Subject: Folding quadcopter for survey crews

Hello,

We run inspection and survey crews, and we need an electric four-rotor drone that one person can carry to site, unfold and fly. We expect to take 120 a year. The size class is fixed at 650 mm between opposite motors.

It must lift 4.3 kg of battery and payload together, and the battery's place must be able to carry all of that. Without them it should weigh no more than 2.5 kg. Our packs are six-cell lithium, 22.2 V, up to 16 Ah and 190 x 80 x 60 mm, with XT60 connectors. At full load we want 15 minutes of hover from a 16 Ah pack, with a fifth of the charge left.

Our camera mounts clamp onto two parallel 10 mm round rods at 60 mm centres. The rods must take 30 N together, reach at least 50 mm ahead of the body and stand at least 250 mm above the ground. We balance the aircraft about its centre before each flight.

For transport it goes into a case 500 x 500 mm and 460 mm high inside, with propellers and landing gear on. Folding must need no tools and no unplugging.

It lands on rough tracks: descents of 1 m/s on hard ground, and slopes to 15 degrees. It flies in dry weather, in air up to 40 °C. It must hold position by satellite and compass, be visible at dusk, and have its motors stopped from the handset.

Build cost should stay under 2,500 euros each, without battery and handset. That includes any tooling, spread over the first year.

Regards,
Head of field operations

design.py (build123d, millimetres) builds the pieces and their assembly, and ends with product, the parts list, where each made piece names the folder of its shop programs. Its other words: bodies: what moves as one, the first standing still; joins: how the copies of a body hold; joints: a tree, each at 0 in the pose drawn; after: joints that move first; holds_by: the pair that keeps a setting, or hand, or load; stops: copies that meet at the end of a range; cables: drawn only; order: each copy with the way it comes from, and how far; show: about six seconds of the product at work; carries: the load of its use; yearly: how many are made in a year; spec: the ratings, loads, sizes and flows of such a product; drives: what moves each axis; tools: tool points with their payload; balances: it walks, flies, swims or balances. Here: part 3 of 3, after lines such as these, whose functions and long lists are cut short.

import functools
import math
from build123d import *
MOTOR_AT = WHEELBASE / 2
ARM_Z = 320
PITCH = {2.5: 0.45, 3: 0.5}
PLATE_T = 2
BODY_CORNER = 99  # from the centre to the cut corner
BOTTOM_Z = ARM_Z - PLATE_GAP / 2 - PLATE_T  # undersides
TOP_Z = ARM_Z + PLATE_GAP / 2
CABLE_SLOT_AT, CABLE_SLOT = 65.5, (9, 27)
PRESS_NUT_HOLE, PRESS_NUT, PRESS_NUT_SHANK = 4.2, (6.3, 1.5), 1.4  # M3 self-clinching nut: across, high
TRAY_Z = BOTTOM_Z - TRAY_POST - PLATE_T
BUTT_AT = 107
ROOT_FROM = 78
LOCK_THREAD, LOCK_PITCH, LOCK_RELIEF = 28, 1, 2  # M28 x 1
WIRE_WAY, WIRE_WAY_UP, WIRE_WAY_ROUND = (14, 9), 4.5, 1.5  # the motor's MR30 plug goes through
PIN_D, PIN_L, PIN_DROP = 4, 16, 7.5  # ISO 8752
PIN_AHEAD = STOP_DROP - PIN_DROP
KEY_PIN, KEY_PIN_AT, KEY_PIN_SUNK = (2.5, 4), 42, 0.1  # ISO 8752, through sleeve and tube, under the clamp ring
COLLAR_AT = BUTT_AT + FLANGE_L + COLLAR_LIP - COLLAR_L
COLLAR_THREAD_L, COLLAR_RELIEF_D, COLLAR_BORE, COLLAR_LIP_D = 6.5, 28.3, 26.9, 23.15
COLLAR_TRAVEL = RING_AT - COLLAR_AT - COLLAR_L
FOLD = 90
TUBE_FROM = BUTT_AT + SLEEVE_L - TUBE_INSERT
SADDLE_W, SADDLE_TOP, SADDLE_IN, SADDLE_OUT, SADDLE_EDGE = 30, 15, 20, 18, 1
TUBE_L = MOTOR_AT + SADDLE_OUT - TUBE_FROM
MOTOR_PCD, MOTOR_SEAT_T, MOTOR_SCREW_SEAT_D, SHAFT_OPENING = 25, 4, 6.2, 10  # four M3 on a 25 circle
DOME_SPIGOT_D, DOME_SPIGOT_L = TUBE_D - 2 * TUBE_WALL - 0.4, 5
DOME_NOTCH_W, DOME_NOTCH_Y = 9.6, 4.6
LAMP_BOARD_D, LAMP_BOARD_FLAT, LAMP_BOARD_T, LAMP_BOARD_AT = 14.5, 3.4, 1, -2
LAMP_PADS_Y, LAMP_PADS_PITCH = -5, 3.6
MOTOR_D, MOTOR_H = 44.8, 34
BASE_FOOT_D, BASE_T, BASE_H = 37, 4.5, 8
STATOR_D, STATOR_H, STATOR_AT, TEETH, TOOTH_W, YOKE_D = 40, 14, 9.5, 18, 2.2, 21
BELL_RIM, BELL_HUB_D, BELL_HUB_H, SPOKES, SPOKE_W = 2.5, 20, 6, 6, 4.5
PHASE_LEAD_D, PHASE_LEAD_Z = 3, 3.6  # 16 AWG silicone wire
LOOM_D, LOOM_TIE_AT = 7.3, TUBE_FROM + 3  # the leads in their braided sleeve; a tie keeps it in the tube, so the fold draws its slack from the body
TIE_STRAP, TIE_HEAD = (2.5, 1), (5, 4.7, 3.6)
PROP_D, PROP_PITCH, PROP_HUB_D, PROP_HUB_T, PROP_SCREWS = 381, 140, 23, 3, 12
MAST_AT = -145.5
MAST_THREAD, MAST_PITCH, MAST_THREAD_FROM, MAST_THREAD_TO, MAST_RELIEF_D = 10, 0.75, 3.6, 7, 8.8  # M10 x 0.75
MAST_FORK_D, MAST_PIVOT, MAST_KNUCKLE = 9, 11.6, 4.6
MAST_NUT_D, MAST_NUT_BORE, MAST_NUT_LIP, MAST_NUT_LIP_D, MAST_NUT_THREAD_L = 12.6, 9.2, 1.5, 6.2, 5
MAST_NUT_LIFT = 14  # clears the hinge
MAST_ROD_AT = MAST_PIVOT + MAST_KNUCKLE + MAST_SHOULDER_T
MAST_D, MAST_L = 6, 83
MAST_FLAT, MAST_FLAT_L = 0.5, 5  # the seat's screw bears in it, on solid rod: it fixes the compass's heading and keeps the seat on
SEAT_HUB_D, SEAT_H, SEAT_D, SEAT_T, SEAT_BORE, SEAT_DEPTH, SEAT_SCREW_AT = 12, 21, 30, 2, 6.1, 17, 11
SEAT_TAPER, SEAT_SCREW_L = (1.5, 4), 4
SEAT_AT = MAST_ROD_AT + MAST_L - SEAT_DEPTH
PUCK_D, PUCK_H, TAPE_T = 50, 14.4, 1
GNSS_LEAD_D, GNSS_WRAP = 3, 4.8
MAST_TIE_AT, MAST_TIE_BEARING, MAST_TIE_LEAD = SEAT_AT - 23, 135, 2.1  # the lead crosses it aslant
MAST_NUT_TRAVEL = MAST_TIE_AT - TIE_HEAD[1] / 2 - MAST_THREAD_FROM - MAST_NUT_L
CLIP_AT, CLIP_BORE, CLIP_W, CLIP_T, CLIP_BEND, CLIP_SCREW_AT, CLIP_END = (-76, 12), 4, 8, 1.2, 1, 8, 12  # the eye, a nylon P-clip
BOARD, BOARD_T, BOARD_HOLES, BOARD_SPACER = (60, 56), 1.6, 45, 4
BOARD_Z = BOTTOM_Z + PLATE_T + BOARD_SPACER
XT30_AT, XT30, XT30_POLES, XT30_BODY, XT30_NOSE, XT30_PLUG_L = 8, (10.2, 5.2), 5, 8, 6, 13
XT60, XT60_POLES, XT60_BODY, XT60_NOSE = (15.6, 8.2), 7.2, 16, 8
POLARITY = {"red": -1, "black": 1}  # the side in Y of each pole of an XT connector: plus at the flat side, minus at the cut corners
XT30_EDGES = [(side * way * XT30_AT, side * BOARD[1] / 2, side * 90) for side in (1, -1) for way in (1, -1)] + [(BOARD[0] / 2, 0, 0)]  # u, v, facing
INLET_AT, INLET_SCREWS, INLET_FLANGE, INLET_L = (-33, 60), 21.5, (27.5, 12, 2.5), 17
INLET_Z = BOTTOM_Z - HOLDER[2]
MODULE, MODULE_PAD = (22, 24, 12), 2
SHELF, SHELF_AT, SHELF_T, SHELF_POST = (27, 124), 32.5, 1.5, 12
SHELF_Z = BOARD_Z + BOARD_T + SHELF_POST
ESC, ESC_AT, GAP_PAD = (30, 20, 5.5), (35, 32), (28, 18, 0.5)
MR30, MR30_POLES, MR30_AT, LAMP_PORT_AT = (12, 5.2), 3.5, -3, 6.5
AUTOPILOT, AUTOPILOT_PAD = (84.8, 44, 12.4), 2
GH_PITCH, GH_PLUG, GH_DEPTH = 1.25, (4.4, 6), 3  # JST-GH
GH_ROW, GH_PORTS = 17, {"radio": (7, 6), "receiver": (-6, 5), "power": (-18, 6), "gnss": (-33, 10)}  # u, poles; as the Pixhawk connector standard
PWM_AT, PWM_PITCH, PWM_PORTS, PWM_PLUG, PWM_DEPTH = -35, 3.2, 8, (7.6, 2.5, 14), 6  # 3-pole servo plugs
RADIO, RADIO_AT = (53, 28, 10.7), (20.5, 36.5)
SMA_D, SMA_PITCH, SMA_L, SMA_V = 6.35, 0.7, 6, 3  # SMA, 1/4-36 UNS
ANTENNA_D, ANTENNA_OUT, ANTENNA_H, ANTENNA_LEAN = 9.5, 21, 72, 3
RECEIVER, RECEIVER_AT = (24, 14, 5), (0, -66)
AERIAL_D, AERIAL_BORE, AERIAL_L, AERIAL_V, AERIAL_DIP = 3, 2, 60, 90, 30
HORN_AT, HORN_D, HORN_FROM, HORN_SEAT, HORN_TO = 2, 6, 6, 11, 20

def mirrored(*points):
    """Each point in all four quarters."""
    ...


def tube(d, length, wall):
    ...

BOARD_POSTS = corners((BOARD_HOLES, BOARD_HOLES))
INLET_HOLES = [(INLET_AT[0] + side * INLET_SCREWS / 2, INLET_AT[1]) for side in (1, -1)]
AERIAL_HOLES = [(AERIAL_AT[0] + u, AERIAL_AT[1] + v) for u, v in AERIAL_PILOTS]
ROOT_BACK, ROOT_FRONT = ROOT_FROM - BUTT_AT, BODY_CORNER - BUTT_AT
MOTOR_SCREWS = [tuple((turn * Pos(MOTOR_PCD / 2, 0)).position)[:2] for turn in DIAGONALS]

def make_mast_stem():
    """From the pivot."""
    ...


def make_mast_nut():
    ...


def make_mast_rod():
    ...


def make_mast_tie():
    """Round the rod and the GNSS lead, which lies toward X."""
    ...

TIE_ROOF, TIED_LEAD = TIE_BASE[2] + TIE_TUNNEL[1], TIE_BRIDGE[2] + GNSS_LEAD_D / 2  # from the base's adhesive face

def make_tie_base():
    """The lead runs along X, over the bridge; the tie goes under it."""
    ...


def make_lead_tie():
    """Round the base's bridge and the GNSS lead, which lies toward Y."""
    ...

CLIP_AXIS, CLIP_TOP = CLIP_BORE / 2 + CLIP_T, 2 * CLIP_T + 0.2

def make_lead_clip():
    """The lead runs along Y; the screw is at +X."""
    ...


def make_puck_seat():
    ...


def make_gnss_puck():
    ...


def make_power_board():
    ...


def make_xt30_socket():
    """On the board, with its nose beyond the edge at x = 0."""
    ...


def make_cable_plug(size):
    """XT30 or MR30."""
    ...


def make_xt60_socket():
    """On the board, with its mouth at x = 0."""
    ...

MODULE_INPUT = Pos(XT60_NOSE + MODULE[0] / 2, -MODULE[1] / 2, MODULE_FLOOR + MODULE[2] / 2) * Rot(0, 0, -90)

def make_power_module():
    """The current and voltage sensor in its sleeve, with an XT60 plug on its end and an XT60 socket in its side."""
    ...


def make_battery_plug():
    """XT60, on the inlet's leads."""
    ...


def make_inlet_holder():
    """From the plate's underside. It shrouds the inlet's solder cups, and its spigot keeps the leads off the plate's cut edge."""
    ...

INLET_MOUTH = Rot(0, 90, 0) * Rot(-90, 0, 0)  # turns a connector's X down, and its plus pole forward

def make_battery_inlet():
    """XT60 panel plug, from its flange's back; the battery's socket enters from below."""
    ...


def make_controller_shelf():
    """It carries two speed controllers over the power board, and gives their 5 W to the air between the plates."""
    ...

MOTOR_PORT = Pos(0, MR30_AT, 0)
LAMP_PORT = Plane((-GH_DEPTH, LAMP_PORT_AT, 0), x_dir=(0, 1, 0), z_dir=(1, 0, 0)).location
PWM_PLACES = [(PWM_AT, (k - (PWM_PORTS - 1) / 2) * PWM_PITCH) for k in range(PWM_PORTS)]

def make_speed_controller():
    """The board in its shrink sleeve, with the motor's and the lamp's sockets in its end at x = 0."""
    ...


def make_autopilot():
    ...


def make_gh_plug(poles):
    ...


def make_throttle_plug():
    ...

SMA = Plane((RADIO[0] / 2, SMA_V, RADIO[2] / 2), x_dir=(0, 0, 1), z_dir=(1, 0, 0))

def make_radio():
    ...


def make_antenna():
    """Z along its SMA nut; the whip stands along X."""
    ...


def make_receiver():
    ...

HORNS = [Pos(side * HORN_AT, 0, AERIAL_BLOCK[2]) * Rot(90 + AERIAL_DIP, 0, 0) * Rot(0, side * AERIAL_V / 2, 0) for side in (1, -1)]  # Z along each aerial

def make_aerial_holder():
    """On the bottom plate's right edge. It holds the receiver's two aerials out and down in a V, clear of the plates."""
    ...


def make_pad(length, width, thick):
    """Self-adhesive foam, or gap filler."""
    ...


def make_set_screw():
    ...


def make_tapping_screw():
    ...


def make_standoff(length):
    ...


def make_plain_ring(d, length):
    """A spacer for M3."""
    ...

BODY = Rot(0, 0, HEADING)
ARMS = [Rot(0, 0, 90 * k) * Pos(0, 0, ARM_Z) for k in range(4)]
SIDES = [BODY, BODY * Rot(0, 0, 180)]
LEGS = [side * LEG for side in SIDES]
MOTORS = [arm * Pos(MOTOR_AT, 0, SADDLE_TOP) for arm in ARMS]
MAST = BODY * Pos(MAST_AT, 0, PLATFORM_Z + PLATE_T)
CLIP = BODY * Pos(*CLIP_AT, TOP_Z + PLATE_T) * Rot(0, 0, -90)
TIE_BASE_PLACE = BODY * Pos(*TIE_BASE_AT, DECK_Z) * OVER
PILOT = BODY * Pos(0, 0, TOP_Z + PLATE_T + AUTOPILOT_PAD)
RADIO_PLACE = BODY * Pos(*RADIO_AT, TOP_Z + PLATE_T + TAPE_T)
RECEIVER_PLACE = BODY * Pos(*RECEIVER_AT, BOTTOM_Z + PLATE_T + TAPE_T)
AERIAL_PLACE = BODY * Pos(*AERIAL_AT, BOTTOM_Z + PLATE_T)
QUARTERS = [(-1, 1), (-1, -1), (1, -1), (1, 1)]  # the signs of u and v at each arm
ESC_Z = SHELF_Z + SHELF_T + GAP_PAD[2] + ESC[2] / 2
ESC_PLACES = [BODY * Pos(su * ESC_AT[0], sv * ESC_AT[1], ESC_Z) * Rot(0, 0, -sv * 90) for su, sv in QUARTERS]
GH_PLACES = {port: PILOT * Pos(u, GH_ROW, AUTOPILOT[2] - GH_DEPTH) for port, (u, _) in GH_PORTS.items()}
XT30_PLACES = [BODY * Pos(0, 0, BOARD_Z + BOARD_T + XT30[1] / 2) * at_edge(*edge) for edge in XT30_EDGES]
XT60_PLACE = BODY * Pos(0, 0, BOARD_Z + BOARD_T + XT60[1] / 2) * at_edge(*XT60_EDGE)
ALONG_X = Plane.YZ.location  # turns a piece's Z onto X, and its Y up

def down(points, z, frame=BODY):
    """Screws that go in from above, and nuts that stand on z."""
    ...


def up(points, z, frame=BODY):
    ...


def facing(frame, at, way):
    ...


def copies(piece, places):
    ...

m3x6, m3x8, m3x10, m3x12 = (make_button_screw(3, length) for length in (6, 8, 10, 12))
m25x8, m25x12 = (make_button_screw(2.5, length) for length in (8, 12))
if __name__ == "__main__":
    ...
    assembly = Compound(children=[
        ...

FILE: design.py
        MAST * Pos(0, 0, MAST_PIVOT) * make_mast_stem(),  # Mast stem-1
        MAST * Pos(0, 0, MAST_THREAD_FROM) * make_mast_nut(),  # Mast nut-1
        MAST * Pos(0, 0, MAST_ROD_AT) * make_mast_rod(),  # Mast rod-1
        MAST * Pos(0, 0, SEAT_AT) * make_puck_seat(),  # Puck seat-1
        facing(MAST, (0, MAST_D / 2 - MAST_FLAT + SEAT_SCREW_L, SEAT_AT + SEAT_SCREW_AT), (0, 1, 0)) * make_set_screw(),  # Seat screw-1
        MAST * Pos(0, 0, SEAT_AT + SEAT_H) * make_pad(22, 22, TAPE_T),  # Puck tape-1
        MAST * Pos(0, 0, SEAT_AT + SEAT_H + TAPE_T) * make_gnss_puck(),  # GNSS puck-1
        MAST * Pos(0, 0, MAST_TIE_AT) * Rot(0, 0, MAST_TIE_BEARING) * make_mast_tie(),  # Mast tie-1
        CLIP * make_lead_clip(),  # Lead clip-1
        CLIP * Pos(CLIP_SCREW_AT, 0, CLIP_TOP) * m3x6,  # Clip screw-1
        TIE_BASE_PLACE * make_tie_base(),  # Tie base-1
        TIE_BASE_PLACE * ALONG_X * make_lead_tie(),  # Lead tie-1
        BODY * Pos(0, 0, BOARD_Z) * make_power_board(),  # Power board-1
        *copies(make_plain_ring(6, BOARD_SPACER), down(BOARD_POSTS, BOTTOM_Z + PLATE_T)),  # Board spacer
        *copies(m3x12, up(BOARD_POSTS, BOTTOM_Z)),  # Board screw
        *copies(make_standoff(SHELF_POST), down(BOARD_POSTS, BOARD_Z + BOARD_T)),  # Shelf post
        *copies(make_controller_shelf(), [side * Pos(SHELF_AT, 0, SHELF_Z) for side in SIDES[::-1]]),  # Controller shelf
        *copies(m3x6, down(BOARD_POSTS, SHELF_Z + SHELF_T)),  # Shelf screw
        *copies(make_pad(*GAP_PAD), [esc * Pos(-ESC[0] / 2, 0, -ESC[2] / 2 - GAP_PAD[2]) for esc in ESC_PLACES]),  # Gap pad
        *copies(make_speed_controller(), ESC_PLACES),  # Speed controller
        *copies(make_cable_plug(MR30), [esc * MOTOR_PORT for esc in ESC_PLACES]),  # Motor plug
        *copies(make_gh_plug(2), [esc * LAMP_PORT for esc in ESC_PLACES]),  # Lamp plug
        *copies(make_xt30_socket(), XT30_PLACES),  # XT30 socket
        *copies(make_cable_plug(XT30), XT30_PLACES[:4]),  # XT30 plug
        XT60_PLACE * make_xt60_socket(),  # XT60 socket-1
        XT60_PLACE * make_power_module(),  # Power module-1
        BODY * Pos(-BOARD[0] / 2 - XT60_NOSE - MODULE[0] / 2, 0, BOTTOM_Z + PLATE_T) * make_pad(18, 18, MODULE_PAD),  # Module tape-1
        XT60_PLACE * MODULE_INPUT * make_battery_plug(),  # Battery plug-1
        BODY * Pos(*INLET_AT, BOTTOM_Z) * make_inlet_holder(),  # Inlet holder-1
        BODY * Pos(*INLET_AT, INLET_Z) * make_battery_inlet(),  # Battery inlet-1
        *copies(m25x12, down(INLET_HOLES, BOTTOM_Z + PLATE_T)),  # Inlet screw
        PILOT * Pos(0, 0, -AUTOPILOT_PAD) * make_pad(78, 40, AUTOPILOT_PAD),  # Autopilot pad-1
        PILOT * make_autopilot(),  # Autopilot-1
        *[GH_PLACES[port] * make_gh_plug(GH_PORTS[port][1]) for port in ("radio", "power")],  # Signal plug
        GH_PLACES["receiver"] * make_gh_plug(GH_PORTS["receiver"][1]),  # Receiver plug-1
        GH_PLACES["gnss"] * make_gh_plug(GH_PORTS["gnss"][1]),  # GNSS plug-1
        *copies(make_throttle_plug(), down(PWM_PLACES[:4], AUTOPILOT[2] - PWM_DEPTH, PILOT)),  # Throttle plug
        RADIO_PLACE * Pos(0, 0, -TAPE_T) * make_pad(44, 22, TAPE_T),  # Radio tape-1
        RADIO_PLACE * make_radio(),  # Telemetry radio-1
        RADIO_PLACE * SMA.location * Rot(0, 0, ANTENNA_LEAN) * make_antenna(),  # Antenna-1
        RECEIVER_PLACE * Pos(0, 0, -TAPE_T) * make_pad(20, 12, TAPE_T),  # Receiver tape-1
        RECEIVER_PLACE * make_receiver(),  # Receiver-1
        AERIAL_PLACE * make_aerial_holder(),  # Aerial holder-1
        *copies(make_tapping_screw(), up(AERIAL_HOLES, BOTTOM_Z)),  # Aerial screw
        *copies(tube(AERIAL_D, AERIAL_L, (AERIAL_D - AERIAL_BORE) / 2), [AERIAL_PLACE * horn * Pos(0, 0, HORN_SEAT) for horn in HORNS]),  # Aerial tube
    ])


# ---- The product

def xyz(frame, x=0, y=0, z=0):
    return [round(c, 3) for c in (frame * Pos(x, y, z)).position]


def way(frame, x, y, z):
    return [round(c, 5) for c in ((frame * Pos(x, y, z)).position - frame.position).normalized()]


def names(piece, count, group=0):
    """The copies of a piece in its group-th set of count."""
    return [f"{piece}-{group * count + k + 1}" for k in range(count)]


def made(folder, material, finish, **more):
    return {"folder": folder, "material": material, "finish": finish, **more}


def bought(name, material, finish, grams, **more):
    return {"bought": name, "material": material, "finish": finish, "grams": grams, **more}


def standard(name, finish="blackened steel"):
    return {"bought": name, "finish": finish}


def thread(male, d, pitch, start, end):
    return {"male": male, "d": d, "pitch": pitch, "from": list(start), "to": list(end)}


def put(pieces, source=None, travel=30, **more):
    step = {"put": [pieces] if isinstance(pieces, str) else pieces, **more}
    return {**step, "from": source, "travel": travel} if source else step


def group(name, *steps):
    return {"group": name, "steps": list(steps)}


ABOVE, BELOW = [0, 0, 1], [0, 0, -1]
FORWARD, AFT, LEFT = way(BODY, 1, 0, 0), way(BODY, -1, 0, 0), way(BODY, 0, 1, 0)
ALLOY, HARD_ALLOY, BLACK_ALLOY, GREY_ALLOY = "aluminium 6061-T6", "aluminium 7075-T6", "black anodised", "#38383a anodised"
LAMINATE, CARBON, NYLON = "phenolic laminate", "#232325 plastic", "#1b1b1c plastic"
MOTOR = "brushless outrunner motor 4014, 330 KV, 6S, 25 A, shaft 4"
TAPE = "double-sided foam tape pad"
PILOT_PLUGS = [*names("Signal plug", 2), "Receiver plug-1", "GNSS plug-1", *names("Throttle plug", 4)]


def stator_parts(k):
    return [f"Motor base-{k + 1}", f"Motor stator-{k + 1}", f"Motor winding-{k + 1}", *names("Motor bearing outer ring", 2, k)]


def bell_parts(k):
    return [*(f"Motor {part}-{k + 1}" for part in ("bell", "can", "magnets", "shaft", "circlip")), *names("Motor bearing inner ring", 2, k)]


def propeller(k):
    return f"Propeller {'CW' if k % 2 else 'CCW'}-{k // 2 + 1}"


def lamp_board(k):
    """The first two arms are the rear ones."""
    return f"{'Lamp' if k > 1 else 'Red lamp'} board-{k % 2 + 1}"


def arm_bodies(k):
    n = k + 1
    single = ("Hinge sleeve", "Clamp ring", "Ring screw", "Arm tube", "Key pin", "Loom tie", "Motor saddle", "Saddle dowel", "Motor clamp", "Lamp dome")
    return {f"arm {n}": [*(f"{piece}-{n}" for piece in single), lamp_board(k), *names("Drag ring", 2, k), *names("Clamp screw", 4, k), *names("Motor screw", 4, k), *stator_parts(k)],
            f"collar {n}": [f"Lock collar-{n}", f"O-ring-{n}"],
            f"rotor {n}": [*bell_parts(k), propeller(k), f"Propeller cap-{n}", *names("Propeller screw", 2, k)]}


def arm_joints(k):
    # The collar is captive on the sleeve. For its last 6 mm it screws onto the root, across the hinge, 1 mm a turn, and the O-ring in its lip keeps it from shaking loose.
    arm, n = ARMS[k], k + 1
    return [{"name": f"fold {n}", "type": "hinge", "on": "frame", "moves": f"arm {n}", "at": xyz(arm, BUTT_AT + PIN_AHEAD, 0, -PIN_DROP), "axis": way(arm, 0, 1, 0), "range": [0, FOLD],
             "after": {f"collar {n}.slide": COLLAR_TRAVEL}, "holds_by": [f"Lock collar-{n}", f"Hinge root-{n}"]},
            {"name": f"collar {n}", "type": "turn-slide", "on": f"arm {n}", "moves": f"collar {n}", "at": xyz(arm, COLLAR_AT), "axis": way(arm, 1, 0, 0), "range": [0, COLLAR_TRAVEL]},
            {"name": f"rotor {n}", "type": "hinge", "on": f"arm {n}", "moves": f"rotor {n}", "at": xyz(MOTORS[k], z=STATOR_AT), "axis": BELOW if k % 2 else ABOVE}]


def arm_joins(k):
    pairs = (("Hinge pin", "Hinge root", "press"), ("Key pin", "Hinge sleeve", "press"), ("Saddle dowel", "Motor saddle", "press"),
             ("Clamp ring", "Hinge sleeve", "clamp"), ("Hinge sleeve", "Arm tube", "clamp"), ("Motor saddle", "Arm tube", "clamp"), ("Motor clamp", "Arm tube", "clamp"),
             ("Motor plug", "Speed controller", "press"), ("Lamp plug", "Speed controller", "press"), ("Gap pad", "Speed controller", "glue"),
             ("Root liner", "Hinge root", "glue"), ("Lamp dome", "Arm tube", "glue"))  # dome and board are bonded with a silicone that peels, for service
    return [*[[f"{a}-{k + 1}", f"{b}-{k + 1}", how] for a, b, how in pairs], [lamp_board(k), f"Lamp dome-{k + 1}", "glue"], [f"Gap pad-{k + 1}", f"Controller shelf-{k // 2 + 1}", "glue"]]

def arm_order(k):
    # With the motor on, its leads and the lamp's go down the tube and through the hinge, plugs first; the dome closes the tube behind them.
    n, out, inward, side, other = k + 1, way(ARMS[k], 1, 0, 0), way(ARMS[k], -1, 0, 0), way(ARMS[k], 0, 1, 0), way(ARMS[k], 0, -1, 0)
    return [group(f"drive {n}", put(f"Motor saddle-{n}"), put(f"Saddle dowel-{n}", ABOVE), put(stator_parts(k) + bell_parts(k), ABOVE), put(names("Motor screw", 4, k), BELOW)),
            group(f"lamp {n}", put(f"Lamp dome-{n}"), put(lamp_board(k), inward)),
            group(f"sleeve {n}", put(f"Hinge sleeve-{n}"), *[put(ring, cheek) for ring, cheek in zip(names("Drag ring", 2, k), (side, other))]),
            group(f"collar {n}", put(f"Lock collar-{n}"), put(f"O-ring-{n}", out)),
            group(f"arm {n}", put(f"Hinge root-{n}"), put(f"Root liner-{n}", inward, 35), put(f"@sleeve {n}", out), put(f"Hinge pin-{n}", side), put(f"@collar {n}", out, 60),
                  put(f"Arm tube-{n}", out, 40), put(f"Key pin-{n}", ABOVE), put(f"Clamp ring-{n}", out, TUBE_L), put(f"Ring screw-{n}", side),
                  put(f"@drive {n}", out, 60), put(f"Motor clamp-{n}", BELOW), put(names("Clamp screw", 4, k), BELOW), put(f"Loom tie-{n}", out, TUBE_L), put(f"@lamp {n}", out))]


def leg_order(k):
    leg, n = LEGS[k], k + 1
    fore, back, outer, inner = way(leg, 1, 0, 0), way(leg, -1, 0, 0), way(leg, 0, 1, 0), way(leg, 0, -1, 0)
    foam, caps = names("Foam sleeve", 2, k), names("End cap", 2, k)
    return [group(f"leg {n}", put(f"Tee-{n}"), put(f"Skid tube-{n}", fore, 190), put(f"Leg tube-{n}", way(leg, 0, 0, 1)),
                  put([*names("Tee screw", 2, k), f"Cross screw-{n}"], outer), put([*names("Tee nut", 2, k), f"Cross nut-{n}"], inner),
                  put(foam[0], fore, 150), put(foam[1], back, 150), put(caps[0], fore), put(caps[1], back)),
            put(f"@leg {n}", way(leg, 0, 0, -1), 125), put(f"Pinch nut-{n}", back), put(f"Pinch screw-{n}", fore)]


INSULATION = {"black": "black rubber", "red": "#d0281e plastic", "white": "white plastic"}


def cable(d, colour, *points):
    return {"d": d, "finish": INSULATION[colour], "through": [[body, xyz(frame, *at), way(frame, *heading)] for body, frame, at, heading in points]}


def on_frame(frame, at, heading):
    return "frame", frame, at, heading


def on_body(at, heading):
    return on_frame(BODY, at, heading)


LOOM_LOOP = ((51, 6, 329, 0), (66, 22, 329, 90), (51, 44, 325, 90))  # u, v, z, heading: it gives the fold 25 mm of slack, of which 15 are taken
LOOM_WAY = (("frame", ROOT_FROM, WIRE_WAY_UP), ("frame", BODY_CORNER, WIRE_WAY_UP), ("arm", TUBE_FROM - 3, WIRE_WAY_UP), ("arm", LOOM_TIE_AT + 2, WIRE_WAY_UP),
            ("arm", BUTT_AT + KEY_PIN_AT, 2.5))  # along the arm, above its axis; it ends under the key pin


def loom(k, aside=0, above=0):
    """From the shelf, round its loop, through liner and sleeve into the tube."""
    su, sv = QUARTERS[k]
    loop = [BODY * Pos(su * u, sv * v, z) * Rot(0, 0, sv * (angle if su > 0 else 180 - angle)) for u, v, z, angle in LOOM_LOOP]
    return [*[on_frame(place, (0, aside, above), (1, 0, 0)) for place in loop],
            *[(body if body == "frame" else f"arm {k + 1}", ARMS[k], (x, aside, z + above), (1, 0, 0)) for body, x, z in LOOM_WAY]]


def arm_cables(k):
    arm, body, esc, (su, sv) = ARMS[k], f"arm {k + 1}", ESC_PLACES[k], QUARTERS[k]
    outlet, cables = XT30_EDGES.index((su * XT30_AT, sv * BOARD[1] / 2, sv * 90)), []
    for colour, side in POLARITY.items():  # the speed controller's supply, 16 AWG
        pole = -side
        cables.append(cable(3, colour, on_frame(XT30_PLACES[outlet], (XT30_PLUG_L, side * XT30_POLES / 2, 0), (1, 0, 0)),
                            on_body((su * (10 - pole), sv * (60 + 2 * pole), ARM_Z + 2 * pole - 1), (su * 0.1, sv, 0.3)), on_body((su * 23, sv * (76 + 2 * pole), ARM_Z + 5 + pole), (su, 0, 0.2)),
                            on_body((su * (ESC_AT[0] + 1 + 3 * pole), sv * (ESC_AT[1] + ESC[0]), ESC_Z), (0, -sv, 0))))
    port, lane = PWM_PLACES[k], 1.6 * k - 5.4  # its throttle lead passes between the power module and the rear shelf
    cables.append(cable(1.4, "white", *from_port(*port, THROTTLE_TOP, lane, 0), *[on_body((u, lane, SHELF_Z - 1.8), (1, 0, 0)) for u in (-55, -19)],
                        on_body((su * 6 - 3, sv * 24, SHELF_Z + 2), (su * 0.5, sv, 0.1)), on_body((su * (ESC_AT[0] - ESC[1] / 2), sv * (ESC_AT[1] + 10), ESC_Z), (su, 0, 0))))
    cables.append(cable(LOOM_D, "red", *loom(k)[len(LOOM_LOOP):]))  # the braided sleeve; its heat-sealed end stays in the liner as the arm folds
    end, turn_z, top = TUBE_FROM + TUBE_L, DOME_NOTCH_Y + PHASE_LEAD_D / 2 + 0.2, SADDLE_TOP + PHASE_LEAD_Z
    for pole in (-1, 0, 1):  # the three phases
        y = PHASE_LEAD_D * pole
        cables.append(cable(PHASE_LEAD_D, "black", on_frame(esc * MOTOR_PORT, (XT30_PLUG_L, pole * MR30_POLES, 0), (1, 0, 0)), *loom(k, y / 2, -0.9 if pole else 1.7),
                            (body, arm, (end - DOME_SPIGOT_L - 10, y, turn_z), (1, 0, 0)), (body, arm, (end, y, turn_z), (1, 0, 0)),
                            (body, arm, (end + (top - turn_z) / 2, y, (top + turn_z) / 2), (0, 0, 1)), (body, arm, (end, y, top), (-1, 0, 0)),
                            (body, arm, (MOTOR_AT + MOTOR_PCD / 2, y, top), (-1, 0, 0))))
    for colour, pole in (("red", -1), ("black", 1)):  # the lamp's pair
        cables.append(cable(1, colour, *[on_frame(esc * LAMP_PORT, (pole * GH_PITCH / 2, 0, GH_PLUG[1] + out), (0, 0, 1)) for out in (0, 9)], *loom(k, 2.3 * pole, 1.3),
                            (body, arm, (end + LAMP_BOARD_AT, pole * LAMP_PADS_PITCH / 2, LAMP_PADS_Y), (1, 0, 0))))
    return cables


PILOT_TOP = TOP_Z + PLATE_T + AUTOPILOT_PAD + AUTOPILOT[2]
PLUG_TOP, THROTTLE_TOP = PILOT_TOP - GH_DEPTH + GH_PLUG[1], PILOT_TOP - PWM_DEPTH + PWM_PLUG[2]


# The GNSS lead's turn between eye and tie, as places and headings. It gives 62 mm, and the fold takes 52; pulled right out, the lead stays 20 from the blades' circle.
GNSS_BIGHT = (((-52, 18, 359), (1, 0.1, 1.1)), ((-37, 3, 373), (0, -1, 0.4)), ((-48, -9, 377), (-1, 0, 0.2)), ((-59, 2, 380), (0, 1, 0.1)))


def from_port(u, v, z, slot_v, rise):
    """From a plug on the autopilot, over its tail and down through the rear slot."""
    return [on_body((u, v, z), (0, 0, 1)), on_body((min(u - 14, -44), (v + slot_v) / 2, z + 7 + rise), (-1, 0, 0)), on_body((-CABLE_SLOT_AT, slot_v, TOP_Z + 1), (0, 0, -1))]


def body_cables():
    module_u, module_z = -BOARD[0] / 2 - XT60_NOSE - MODULE[0] / 2, BOTTOM_Z + PLATE_T + MODULE_PAD + MODULE[2] / 2
    radio_u, radio_z = RADIO_AT[0] - RADIO[0] / 2, TOP_Z + PLATE_T + TAPE_T + RADIO[2] / 2
    receiver_z, cables = BOTTOM_Z + PLATE_T + TAPE_T + RECEIVER[2] / 2, []
    inlet, plug = BODY * Pos(*INLET_AT, INLET_Z) * INLET_MOUTH, XT60_PLACE * MODULE_INPUT
    for colour, side in POLARITY.items():  # the battery's pair, 10 AWG
        pole = side * XT60_POLES / 2
        cables.append(cable(5.2, colour, *[on_frame(inlet, (-z, pole, 0), (-1, 0, 0)) for z in (0, 4)],
                            on_body((INLET_AT[0] - pole - 5, INLET_AT[1] - 16, ARM_Z - 3), (-0.5, -1, 0)), on_frame(plug, (XT60_BODY - XT60_NOSE, pole, 0), (-1, 0, 0))))
    cables.append(cable(2.2, "red", *from_port(GH_PORTS["power"][0], GH_ROW, PLUG_TOP, 4, 3), on_body((-CABLE_SLOT_AT - 3, 4, module_z + 8), (0, 0, -1)), on_body((module_u - MODULE[0] / 2, 4, module_z), (1, 0, 0))))
    cables.append(cable(1.6, "black", *from_port(GH_PORTS["receiver"][0], GH_ROW, PLUG_TOP, 1.4, 5), on_body((-68, -10, module_z + 2), (0, -1, -0.5)), on_body((-42, -42, receiver_z + 1), (1, -0.4, 0)),
                        on_body((-17, -48, receiver_z), (1, -0.1, 0)), on_body((RECEIVER_AT[0] - 6, RECEIVER_AT[1] + RECEIVER[1] / 2, receiver_z), (0, -1, 0))))
    for horn, side in zip(HORNS, (1, -1)):  # the aerials: thin coax, bare for its last quarter wave, 31 mm
        bow = on_frame(AERIAL_PLACE, (-3, 6, 11), (0, -1, 0)) if side > 0 else on_frame(AERIAL_PLACE, (6, 5, 10), (-1, -0.5, 0))
        cables.append(cable(1.1, "black", on_frame(RECEIVER_PLACE, (-RECEIVER[0] / 2, 2 + 2 * side, RECEIVER[2] / 2), (-1, 0, 0)), bow,
                            *[on_frame(AERIAL_PLACE * horn, (0, 0, z), (0, 0, 1)) for z in (-1, HORN_SEAT + AERIAL_L - 1)]))
    u, v = GH_PORTS["radio"][0], GH_ROW
    cables.append(cable(2, "red", on_body((u, v, PLUG_TOP), (0, 0, 1)), on_body((u - 10, v + 7, PLUG_TOP + 8), (-1, 0.5, 0)), on_body((radio_u - 13, RADIO_AT[1] - 3, radio_z + 9), (0, 0.3, -1)),
                        on_body((radio_u, RADIO_AT[1], radio_z), (1, 0, 0))))
    u = GH_PORTS["gnss"][0]
    puck, turn = SEAT_AT + SEAT_H + TAPE_T, ((45, MAST_TIE_AT + 10, 1.5), (MAST_TIE_BEARING, MAST_TIE_AT, 1.2), (240, MAST_TIE_AT - 6, 0.3))
    cables.append(cable(GNSS_LEAD_D, "black", ("mast", MAST, (-12.5, -12.5, puck), (0, 0, -1)), ("mast", MAST, (0, -8.5, SEAT_AT + 9), (1, 0.3, -1)), ("mast", MAST, (5, -4, SEAT_AT - 3), (0.2, 0.5, -1)),
                        *[("mast", MAST * Rot(0, 0, angle), (GNSS_WRAP, 0, z), (0, 1, -fall)) for angle, z, fall in turn],
                        on_body((MAST_AT + 12, -3, TOP_Z - 2), (1, 0.25, 0.12)), *[on_frame(CLIP, (0, end * CLIP_W / 2, CLIP_AXIS), (0, 1, 0)) for end in (-1, 1)],
                        *[on_body(*station) for station in GNSS_BIGHT], *[on_frame(TIE_BASE_PLACE, (end * TIE_STRAP[0] / 2, 0, TIED_LEAD), (1, 0, 0)) for end in (-1, 1)],
                        on_body((u + 2, v - 2, PLUG_TOP + 18), (0.1, 0.15, -1)), on_body((u, v, PLUG_TOP), (0, 0, -1))))
    return cables


PARKED = (23, -23, 11, -20)  # the blades are turned clear of each other and of the legs for folding


def all_four(joint, value):
    return {joint.format(k + 1): value for k in range(4)}


def unscrewed(share):
    """Collars and mast nut, this share of the way off their threads."""
    collar, nut = share * -(ROOT_FRONT + LOCK_RELIEF), share * (MAST_THREAD_TO - MAST_THREAD_FROM)
    return {**all_four("collar {}.slide", collar), **all_four("collar {}.turn", 360 * collar / LOCK_PITCH), "mast nut.slide": nut, "mast nut.turn": 360 * nut / MAST_PITCH}


product = {
    "name": "Folding 650 mm quadcopter",
    "yearly": 120,
    "pieces": {
        "Bottom plate": made("bottom_plate", HARD_ALLOY, BLACK_ALLOY),
        "Top plate": made("top_plate", HARD_ALLOY, BLACK_ALLOY),
        "Deck": made("deck", LAMINATE, CARBON),
        "Battery tray": made("battery_tray", HARD_ALLOY, BLACK_ALLOY),
        "Platform": made("platform", LAMINATE, CARBON),
        "Deck post": made("deck_post", ALLOY, BLACK_ALLOY),
        "Tray post": made("tray_post", ALLOY, BLACK_ALLOY),
        "Hinge root": made("hinge_root", HARD_ALLOY, BLACK_ALLOY, threads=[thread(True, LOCK_THREAD, LOCK_PITCH, (0, 0, ROOT_FRONT + LOCK_RELIEF), (0, 0, 0))]),
        "Root liner": made("root_liner", "PA12", NYLON),
        "Hinge sleeve": made("hinge_sleeve", HARD_ALLOY, BLACK_ALLOY),
        "Lock collar": made("lock_collar", ALLOY, BLACK_ALLOY, threads=[thread(False, LOCK_THREAD, LOCK_PITCH, (0, 0, 0), (0, 0, COLLAR_THREAD_L))]),
        "Clamp ring": made("clamp_ring", ALLOY, BLACK_ALLOY),
        "Arm tube": made("arm_tube", HARD_ALLOY, GREY_ALLOY),
        "Motor saddle": made("motor_saddle", ALLOY, BLACK_ALLOY),
        "Motor clamp": made("motor_clamp", ALLOY, BLACK_ALLOY),
        "Lamp dome": made("lamp_dome", "PA12", "white plastic"),
        "Lamp board": made("lamp_board", "FR4", "white plastic"),
        "Red lamp board": made("red_lamp_board", "FR4", "#d0281e plastic"),
        "Propeller cap": made("propeller_cap", ALLOY, "aluminium"),
        "Leg mount": made("leg_mount", "PA12", NYLON),
        "Leg tube": made("leg_tube", HARD_ALLOY, GREY_ALLOY),
        "Tee": made("tee", "PA12", NYLON),
        "Skid tube": made("skid_tube", HARD_ALLOY, BLACK_ALLOY),
        "Foam sleeve": made("foam_sleeve", "foam", "black rubber"),
        "Rail": made("rail", HARD_ALLOY, BLACK_ALLOY),
        "Body hanger": made("body_hanger", "PA12", NYLON),
        "Rail hanger": made("rail_hanger", "PA12", NYLON),
        "Mast foot": made("mast_foot", ALLOY, BLACK_ALLOY, threads=[thread(True, MAST_THREAD, MAST_PITCH, (0, 0, MAST_THREAD_FROM), (0, 0, MAST_THREAD_TO))]),
        "Mast stem": made("mast_stem", "stainless steel 420", "steel"),
        "Mast nut": made("mast_nut", ALLOY, BLACK_ALLOY, threads=[thread(False, MAST_THREAD, MAST_PITCH, (0, 0, 0), (0, 0, MAST_NUT_THREAD_L))]),
        "Mast rod": made("mast_rod", HARD_ALLOY, BLACK_ALLOY),
        "Puck seat": made("puck_seat", ALLOY, BLACK_ALLOY),
        "Power board": made("power_board", "FR4", "black plastic"),
        "Controller shelf": made("controller_shelf", "aluminium 5052-H32", BLACK_ALLOY),
        "Inlet holder": made("inlet_holder", "PA12", NYLON),
        "Aerial holder": made("aerial_holder", "PA12", NYLON),
        # The motor weighs 150 g without its leads.
        "Motor base": bought(MOTOR, "aluminium", "aluminium", 17, threads=[thread(False, 3, PITCH[3], (x, y, 0), (x, y, BASE_T)) for x, y in MOTOR_SCREWS]),
        "Motor stator": bought(MOTOR, "silicon steel", "dark grey paint", 50),
        "Motor winding": bought(MOTOR, "copper", "copper", 35),
        "Motor bearing outer ring": bought(MOTOR, "bearing steel", "steel", 1.3),
        "Motor bearing inner ring": bought(MOTOR, "bearing steel", "steel", 0.4),
        "Motor shaft": bought(MOTOR, "steel", "steel", 3.5),
        "Motor circlip": bought(MOTOR, "spring steel", "blackened steel", 0.1),
        "Motor bell": bought(MOTOR, "aluminium", "aluminium", 10, threads=[thread(False, 3, PITCH[3], (x, y, MOTOR_H), (x, y, MOTOR_H - BELL_HUB_H)) for x, y in mirrored((PROP_SCREWS / 2, 0))]),
        "Motor can": bought(MOTOR, "steel", "black paint", 17),
        "Motor magnets": bought(MOTOR, "NdFeB", "nickel", 14),
        "Propeller CCW": bought("carbon propeller 15 x 5.5 inch, anticlockwise", "carbon fibre composite", "#454547 plastic", 22),
        "Propeller CW": bought("carbon propeller 15 x 5.5 inch, clockwise", "carbon fibre composite", "#454547 plastic", 22),
        "Speed controller": bought("brushless speed controller (ESC) 45 A, 6S, current limit set to 25 A, in shrink sleeve, with MR30 socket and lamp outlet", "FR4", "black plastic", 10),
        "Motor plug": bought("MR30 cable plug, 3 poles, 30 A", "brass contacts in nylon", "#f2b632 plastic", 1.4),
        "Gap pad": bought("thermal gap pad 3 W/mK, adhesive on both faces, 28 x 18 x 0.5", "silicone", "grey rubber", 0.6),
        "Autopilot": bought("flight controller 5 V 2.5 W, with inertial sensors, barometer and compass", "ABS", "black plastic", 35),
        "Telemetry radio": bought("telemetry radio 915 MHz, 5 V 0.5 W", "ABS", "black plastic", 15,
                                  threads=[thread(True, SMA_D, SMA_PITCH, SMA.origin, SMA.offset(SMA_L).origin)]),
        "Antenna": bought("elbow antenna 915 MHz, SMA", "TPE", "black plastic", 9, threads=[thread(False, SMA_D, SMA_PITCH, (0, 0, 0), (0, 0, SMA_L + 0.5))]),
        "Receiver": bought("radio control receiver 2.4 GHz with two coaxial aerials, 5 V 0.3 W", "FR4", "black plastic", 4),
        "Aerial tube": bought("aerial tube 3 x 2, 60 long", "PA6", "black plastic", 0.3),
        "GNSS puck": bought("GNSS receiver with compass, buzzer and safety button, 5 V 1 W", "ABS", "#2c2c2e plastic", 32),
        "Power module": bought("power module 6S 120 A with XT60 plug and socket, 5.2 V 3 A output", "FR4", "black plastic", 20),
        "Battery inlet": bought("XT60 panel connector 60 A, 120 A burst", "PA6", "#f2b632 plastic", 6,
                                threads=[thread(False, 2.5, PITCH[2.5], (x, y, 0), (x, y, -INLET_FLANGE[2])) for x, y in mirrored((INLET_SCREWS / 2, 0))]),
        "Battery plug": bought("XT60 cable plug 60 A, 120 A burst", "brass contacts in nylon", "#f2b632 plastic", 3.4),
        "XT60 socket": bought("XT60 board connector 60 A, 120 A burst", "brass contacts in nylon", "#f2b632 plastic", 4),
        "XT30 socket": bought("XT30 board connector 30 A", "brass contacts in nylon", "#f2b632 plastic", 1.3),
        "XT30 plug": bought("XT30 cable plug 30 A", "brass contacts in nylon", "#f2b632 plastic", 1.1),
        "Signal plug": bought("JST-GH cable plug, 6 poles", "PBT", "white plastic", 0.2),
        "GNSS plug": bought("JST-GH cable plug, 10 poles", "PBT", "white plastic", 0.3),
        "Receiver plug": bought("JST-GH cable plug, 5 poles", "PBT", "white plastic", 0.2),
        "Lamp plug": bought("JST-GH cable plug, 2 poles", "PBT", "white plastic", 0.1),
        "Throttle plug": bought("servo cable plug, 3 poles at 2.54", "PBT", "black plastic", 0.4),
        "Autopilot pad": bought(f"{TAPE} 78 x 40 x 2", "foam", "black rubber", 1.2),
        "Radio tape": bought(f"{TAPE} 44 x 22 x 1", "foam", "black rubber", 0.2),
        "Receiver tape": bought(f"{TAPE} 20 x 12 x 1", "foam", "black rubber", 0.1),
        "Module tape": bought(f"{TAPE} 18 x 18 x 2", "foam", "black rubber", 0.1),
        "Puck tape": bought(f"{TAPE} 22 x 22 x 1", "foam", "black rubber", 0.1),
        "Grommet": bought("rubber grommet for a 14 mm hole, 14 x 10, 1.5 mm panel", "rubber", "black rubber", 1.06, flexible=True),
        "Edge strip": bought("rubber edge strip, U section for 2 mm sheet, 67 long", "rubber", "black rubber", 0.4),
        "Rail bush": bought("rubber grommet for a 12 mm hole, 12 x 10, 6.5 mm panel", "rubber", "black rubber", 0.45, flexible=True),
        **{f"{use} tie": bought("cable tie 2.5 x 100, nylon, 80 N", "PA66", "black plastic", 0.2, flexible=True) for use in ("Loom", "Mast", "Lead")},
        "Tie base": bought("self-adhesive cable tie base 12.5 x 12.5, nylon, black", "PA6", "black plastic", 0.3),
        "Lead clip": bought("nylon P-clip 4 mm, 8 wide, M3, black", "PA6", "black plastic", 0.35, flexible=True),
        "End cap": bought("rubber end cap for 10 mm tube", "rubber", "black rubber", 0.6),
        "Board spacer": bought("round spacer M3 x 4, bore 3.2, outside 6, nylon", "PA6", "white plastic", 0.1),
        "Shelf post": bought("hexagon standoff M3 x 12, female-female, 5.5 across flats", "aluminium", BLACK_ALLOY, 0.65, threads=[thread(False, 3, PITCH[3], (0, 0, 0), (0, 0, SHELF_POST))]),
        "O-ring": standard("ORING 23x1.5", "black rubber"),
        "Drag ring": standard("ORING 5x1.5", "black rubber"),  # NBR 90, dry
        "Mast O-ring": standard("ORING 9x2", "black rubber"),
        "Hinge pin": bought("slotted spring pin ISO 8752 4 x 16, heavy duty, 11.24 kN", "spring steel", "oiled spring steel", 0.95, flexible=True),
        "Key pin": bought("slotted spring pin ISO 8752 2.5 x 4, heavy duty, 4.38 kN", "spring steel", "oiled spring steel", 0.09, flexible=True),
        "Saddle dowel": standard("ISO2338 2.5x6", "steel"),
        "Mast pin": bought("slotted spring pin ISO 8752 2 x 8, heavy duty, 2.82 kN", "spring steel", "oiled spring steel", 0.12, flexible=True),
        # Screws that go into metal take medium threadlocker; the hexagon nuts have nylon inserts.
        **{f"{use} screw": standard("ISO7380 M3x8") for use in ("Post", "Motor")},
        **{f"{use} screw": standard("ISO7380 M3x10") for use in ("Leg mount", "Tray")},
        "Root screw": standard("ISO4762 M3x8"),
        "Board screw": standard("ISO7380 M3x12"),
        **{f"{use} screw": standard("ISO7380 M3x6") for use in ("Shelf", "Clip")},
        "Propeller screw": standard("ISO10642 M3x10", "steel"),
        "Ring screw": standard("ISO4762 M2.5x10"),
        "Clamp screw": standard("ISO4762 M2.5x16"),
        **{f"{use} screw": standard("ISO7380 M2.5x12") for use in ("Tee", "Pinch", "Inlet")},
        "Cross screw": standard("ISO7380 M2.5x22"),
        "Mast foot screw": standard("ISO7380 M2.5x8"),
        "Seat screw": standard("ISO4026 M3x4"),
        **{f"{use} screw": standard("TAPPING 2.2x6.5") for use in ("Hanger", "Aerial")},
        "Leg mount nut": standard("ISO10511 M3"),
        "Tray nut": bought("self-clinching nut M3, hardened stainless, knurled, for sheet to 90 HRB, hole 4.2", "stainless steel", "steel", 0.35,
                           threads=[thread(False, 3, PITCH[3], (0, 0, -PRESS_NUT_SHANK), (0, 0, PRESS_NUT[1]))]),
        **{f"{use} nut": standard("ISO10511 M2.5") for use in ("Tee", "Pinch", "Cross", "Mast foot")},
    },
    "bodies": {
        "frame": ["Bottom plate-1"],
        **arm_bodies(0), **arm_bodies(1), **arm_bodies(2), **arm_bodies(3),
        "mast": ["Mast stem-1", "Mast rod-1", "Puck seat-1", "Seat screw-1", "Puck tape-1", "GNSS puck-1", "Mast tie-1"],
        "mast nut": ["Mast nut-1"],
    },
    "joins": [
        *[join for k in range(4) for join in arm_joins(k)],
        *[[f"{a}-{n}", f"{b}-{n}", how] for n in (1, 2) for a, b, how in (("Leg mount", "Leg tube", "clamp"), ("Tee", "Leg tube", "clamp"), ("Tee", "Skid tube", "glue"))],
        *[[f"{piece}-{k + 1}", f"Skid tube-{k // 2 + 1}", "press"] for piece in ("Foam sleeve", "End cap") for k in range(4)],
        *[[f"{ring}-{k + 1}", f"Rail-{k % 2 + 1}", "press"] for ring in ("Rail bush", "Grommet") for k in range(4)],
        *[[f"{ring}-{k + 1}", f"{hanger}-{k + 1}", "snap"] for ring, hanger in (("Rail bush", "Body hanger"), ("Grommet", "Rail hanger")) for k in range(4)],
        *[[aerial, "Aerial holder-1", "glue"] for aerial in names("Aerial tube", 2)],
        *[[nut, "Battery tray-1", "press"] for nut in names("Tray nut", 4)],
        ["Edge strip-1", "Top plate-1", "snap"], ["Mast pin-1", "Mast foot-1", "press"], ["Mast rod-1", "Mast stem-1", "glue"],
        ["Mast tie-1", "Mast rod-1", "tie"], ["Lead tie-1", "Tie base-1", "tie"], ["Tie base-1", "Deck-1", "glue"],
        *[[tape, piece, "glue"] for tape, *pieces in (("Puck tape-1", "Puck seat-1", "GNSS puck-1"), ("Autopilot pad-1", "Top plate-1", "Autopilot-1"), ("Radio tape-1", "Top plate-1", "Telemetry radio-1"),
                                                      ("Receiver tape-1", "Bottom plate-1", "Receiver-1"), ("Module tape-1", "Bottom plate-1", "Power module-1")) for piece in pieces],
        *[[socket, "Power board-1", "solder"] for socket in (*names("XT30 socket", 5), "XT60 socket-1")],
        *[[f"XT30 plug-{k + 1}", f"XT30 socket-{k + 1}", "press"] for k in range(4)],
        ["Power module-1", "XT60 socket-1", "press"], ["Battery plug-1", "Power module-1", "press"],
        *[[plug, "Autopilot-1", "press"] for plug in PILOT_PLUGS],
    ],
    "joints": [
        *[joint for k in range(4) for joint in arm_joints(k)],
        {"name": "mast fold", "type": "hinge", "on": "frame", "moves": "mast", "at": xyz(MAST, z=MAST_PIVOT), "axis": way(MAST, 0, -1, 0), "range": [0, FOLD],
         "after": {"mast nut.slide": MAST_NUT_LIFT}, "holds_by": ["Mast nut-1", "Mast foot-1"]},
        {"name": "mast nut", "type": "turn-slide", "on": "mast", "moves": "mast nut", "at": xyz(MAST, z=MAST_THREAD_FROM), "axis": ABOVE, "range": [0, MAST_NUT_TRAVEL]},
    ],
    "stops": [
        *[{"joint": f"fold {n}", "at": at, "between": [f"Hinge sleeve-{n}", f"Hinge root-{n}"]} for n in (1, 2, 3, 4) for at in (0, FOLD)],
        *[{"joint": f"collar {n}.slide", "at": at, "between": [f"Lock collar-{n}", f"{piece}-{n}"]} for n in (1, 2, 3, 4) for at, piece in ((0, "Hinge sleeve"), (COLLAR_TRAVEL, "Clamp ring"))],
        *[{"joint": "mast nut.slide", "at": at, "between": ["Mast nut-1", piece]} for at, piece in ((0, "Mast stem-1"), (MAST_NUT_TRAVEL, "Mast tie-1"))],
        *[{"joint": "mast fold", "at": at, "between": ["Mast stem-1", "Mast foot-1"]} for at in (0, FOLD)],
    ],
    # 0.029 N m/A: 0.4 N m at the 14 A that the propeller takes at full throttle, 0.72 N m at the motor's 25 A, while it speeds up; 6000 rpm.
    "drives": [{"joint": f"rotor {n}", "by": [f"Motor stator-{n}", f"Motor magnets-{n}"], "rated": 0.4, "peak": 0.72, "speed": 36000, "brake": False} for n in (1, 2, 3, 4)],
    "tools": [{"on": "Battery tray-1", "at": [0, 0, TRAY_Z + PLATE_T], "payload_kg": 4.3}],  # battery and payload together
    "balances": True,
    "carries": [{"on": ["Battery tray-1"], "newtons": 42}, {"on": ["Rail-1", "Rail-2"], "newtons": 30}],  # each by itself; 4.3 kg in all
    # Battery rail: a 6S pack, 22.2 V (25.2 V full), is strapped on the tray by the operator; the tray stands empty here. 38 A in a hover at 6.3 kg, 56 to 72 A at full throttle, 104 A for a moment.
    #   Battery inlet (XT60, 60 A, 120 A burst) - 10 AWG pair - battery plug - power module (120 A) - XT60 socket - power board - four XT30 (30 A); the fifth, behind a 5 A fuse, is for a payload.
    #   At every XT connector the red lead, and the board's plus pad, lie at the flat side.
    #   A blown fuse would drop the aircraft, so the motors' path has none: each speed controller is set to limit at 25 A, and the autopilot watches the pack's current and voltage.
    #   The autopilot is set to keep bursts under 120 A and to bring any longer draw down to 60 A, for the inlet's sake.
    #   Each XT30 plug - 16 AWG pair - speed controller, on its shelf - MR30 plug (30 A) - three 16 AWG phase leads through root, hinge and tube - motor. No brakes or encoders: it commutates from back-EMF.
    #   Each lamp board takes 6 mA from its speed controller's lamp outlet, by a 2-pole plug and a thin pair. Both plugs pass the hinge, so nothing is soldered on the airframe.
    # 5.2 V rail, 3 A: power module - 6-core lead, with current and voltage sense - autopilot - 6 cores to the telemetry radio, 5 to the receiver, and 10 to the GNSS puck:
    #   5 V, ground, TX, RX, SCL, SDA, safety button, its lamp, 3.3 V and buzzer.
    # Throttle: the autopilot's PWM header - a servo plug and a signal and ground pair to each speed controller.
    # Stop: the puck's safety button and the transmitter's kill switch take the throttle signals away; unplugging the pack isolates everything.
    "cables": [*body_cables(), *[lead for k in range(4) for lead in arm_cables(k)]],
    "order": [
        put("Bottom plate-1"),
        *[group(f"body hanger {n}", put(f"Body hanger-{n}"), put(f"Rail bush-{n}", FORWARD, 10)) for n in (1, 2, 3, 4)],
        *[put(f"@body hanger {n}", BELOW) for n in (1, 2, 3, 4)], put(names("Hanger screw", 8), ABOVE),
        put(names("Leg mount", 2), BELOW, 100), *[put(names("Leg mount nut", 4, k), path=[[0, 0, -30], [100 * c for c in end]]) for k, end in enumerate((AFT, FORWARD))],
        put(names("Leg mount screw", 8), ABOVE),
        put("Inlet holder-1", BELOW), put("Battery inlet-1", BELOW), put(names("Inlet screw", 2), ABOVE),
        group("power", put("Power board-1"), put([*names("XT30 socket", 5), "XT60 socket-1"], ABOVE), put("Power module-1", AFT), put("Module tape-1", BELOW)),
        put(names("Board screw", 4), BELOW), put(names("Board spacer", 4), ABOVE), put("@power", ABOVE), put(names("Shelf post", 4), ABOVE), put("Battery plug-1", LEFT, 10),
        group("aerials", put("Aerial holder-1"), *[put(aerial, way(AERIAL_PLACE * horn, 0, 0, 1)) for aerial, horn in zip(names("Aerial tube", 2), HORNS)]),
        put("@aerials", ABOVE), put(names("Aerial screw", 2), BELOW), put("Receiver tape-1", ABOVE), put("Receiver-1", ABOVE),
        group("tray", put("Battery tray-1"), put(names("Tray nut", 4), ABOVE)), put("@tray", FORWARD, 150), put(names("Tray screw", 4), BELOW),
        *[put(names("Tray post", 2, k), end, 50) for k, end in enumerate((AFT, FORWARD))], put(names("Post screw", 4, 2), ABOVE), put(names("Post screw", 4, 3), BELOW),
        *[step for k in range(4) for step in (*arm_order(k), put(f"@arm {k + 1}", ABOVE))], put(names("Root screw", 16), BELOW, 12),
        *[put(f"XT30 plug-{k + 1}", way(XT30_PLACES[k], 1, 0, 0), 8) for k in range(4)],
        put(names("Controller shelf", 2), ABOVE), put(names("Shelf screw", 4), ABOVE), put(names("Gap pad", 4), ABOVE), put(names("Speed controller", 4), ABOVE),
        *[put([f"Motor plug-{k + 1}", f"Lamp plug-{k + 1}"], way(ESC_PLACES[k], 1, 0, 0), 8) for k in range(4)],
        group("lid", put("Top plate-1"), put("Edge strip-1", ABOVE, 10), put(names("Deck post", 4), ABOVE), put(names("Post screw", 4, 0), BELOW)),
        put("@lid", ABOVE), put(names("Root screw", 16, 1), ABOVE),
        *leg_order(0), *leg_order(1),
        put(names("Rail", 2), FORWARD, 260),
        *[group(f"hanger {n}", put(f"Rail hanger-{n}"), put(f"Grommet-{n}", FORWARD, 10)) for n in (1, 2, 3, 4)],
        group("platform", put("Platform-1"), *[put(f"@hanger {n}", ABOVE) for n in (1, 2, 3, 4)], put(names("Hanger screw", 8, 1), BELOW),
              put("Mast foot-1", ABOVE), put(names("Mast foot screw", 4), ABOVE), put(names("Mast foot nut", 4), BELOW), put("Mast O-ring-1", ABOVE),
              put("Mast stem-1", ABOVE), put("Mast pin-1", LEFT, 12), put("Mast rod-1", ABOVE), put("Mast nut-1", ABOVE, 110),
              put("Puck seat-1", ABOVE), put("Seat screw-1", LEFT), put("Puck tape-1", ABOVE), put("GNSS puck-1", ABOVE)),
        put("@platform", AFT, 80),
        put(["Autopilot pad-1", "Radio tape-1"], ABOVE), put("Autopilot-1", ABOVE),
        group("radio", put("Telemetry radio-1"), put("Antenna-1", FORWARD)), put("@radio", ABOVE), put(PILOT_PLUGS, ABOVE),
        put("Mast tie-1", in_place="tied"), put("Lead clip-1", ABOVE), put("Clip screw-1", ABOVE),
        group("deck", put("Deck-1"), put("Tie base-1", BELOW)), put("@deck", ABOVE, 40), put(names("Post screw", 4, 1), ABOVE), put("Lead tie-1", in_place="tied"),
        put([propeller(k) for k in range(4)], ABOVE), put(names("Propeller cap", 4), ABOVE), put(names("Propeller screw", 8), ABOVE),
    ],
    "show": [
        {"move": all_four("rotor {}", 2160), "seconds": 2.6, "steady": True},
        {"move": {**{f"rotor {k + 1}": 2160 + angle for k, angle in enumerate(PARKED)}, **unscrewed(1)}, "seconds": 0.8},
        {"move": {**all_four("collar {}.slide", COLLAR_TRAVEL), "mast nut.slide": MAST_NUT_LIFT}, "seconds": 0.3},
        {"move": {**all_four("fold {}", FOLD), "mast fold": FOLD}, "seconds": 1.4},
        {"move": {**all_four("fold {}", 0), "mast fold": 0}, "seconds": 1},
        {"move": unscrewed(1), "seconds": 0.2},
        {"move": unscrewed(0), "seconds": 0.6},
    ],
    "spec": {"grams": 2000, "volts": 22.2, "watts": 1250,
             "loads": [{"on": "Motor saddle-1", "newtons": 25, "way": ABOVE, "at": xyz(MOTORS[0])}]},  # the arm's proof load, a quarter over a rotor's thrust; the four arms are alike
}
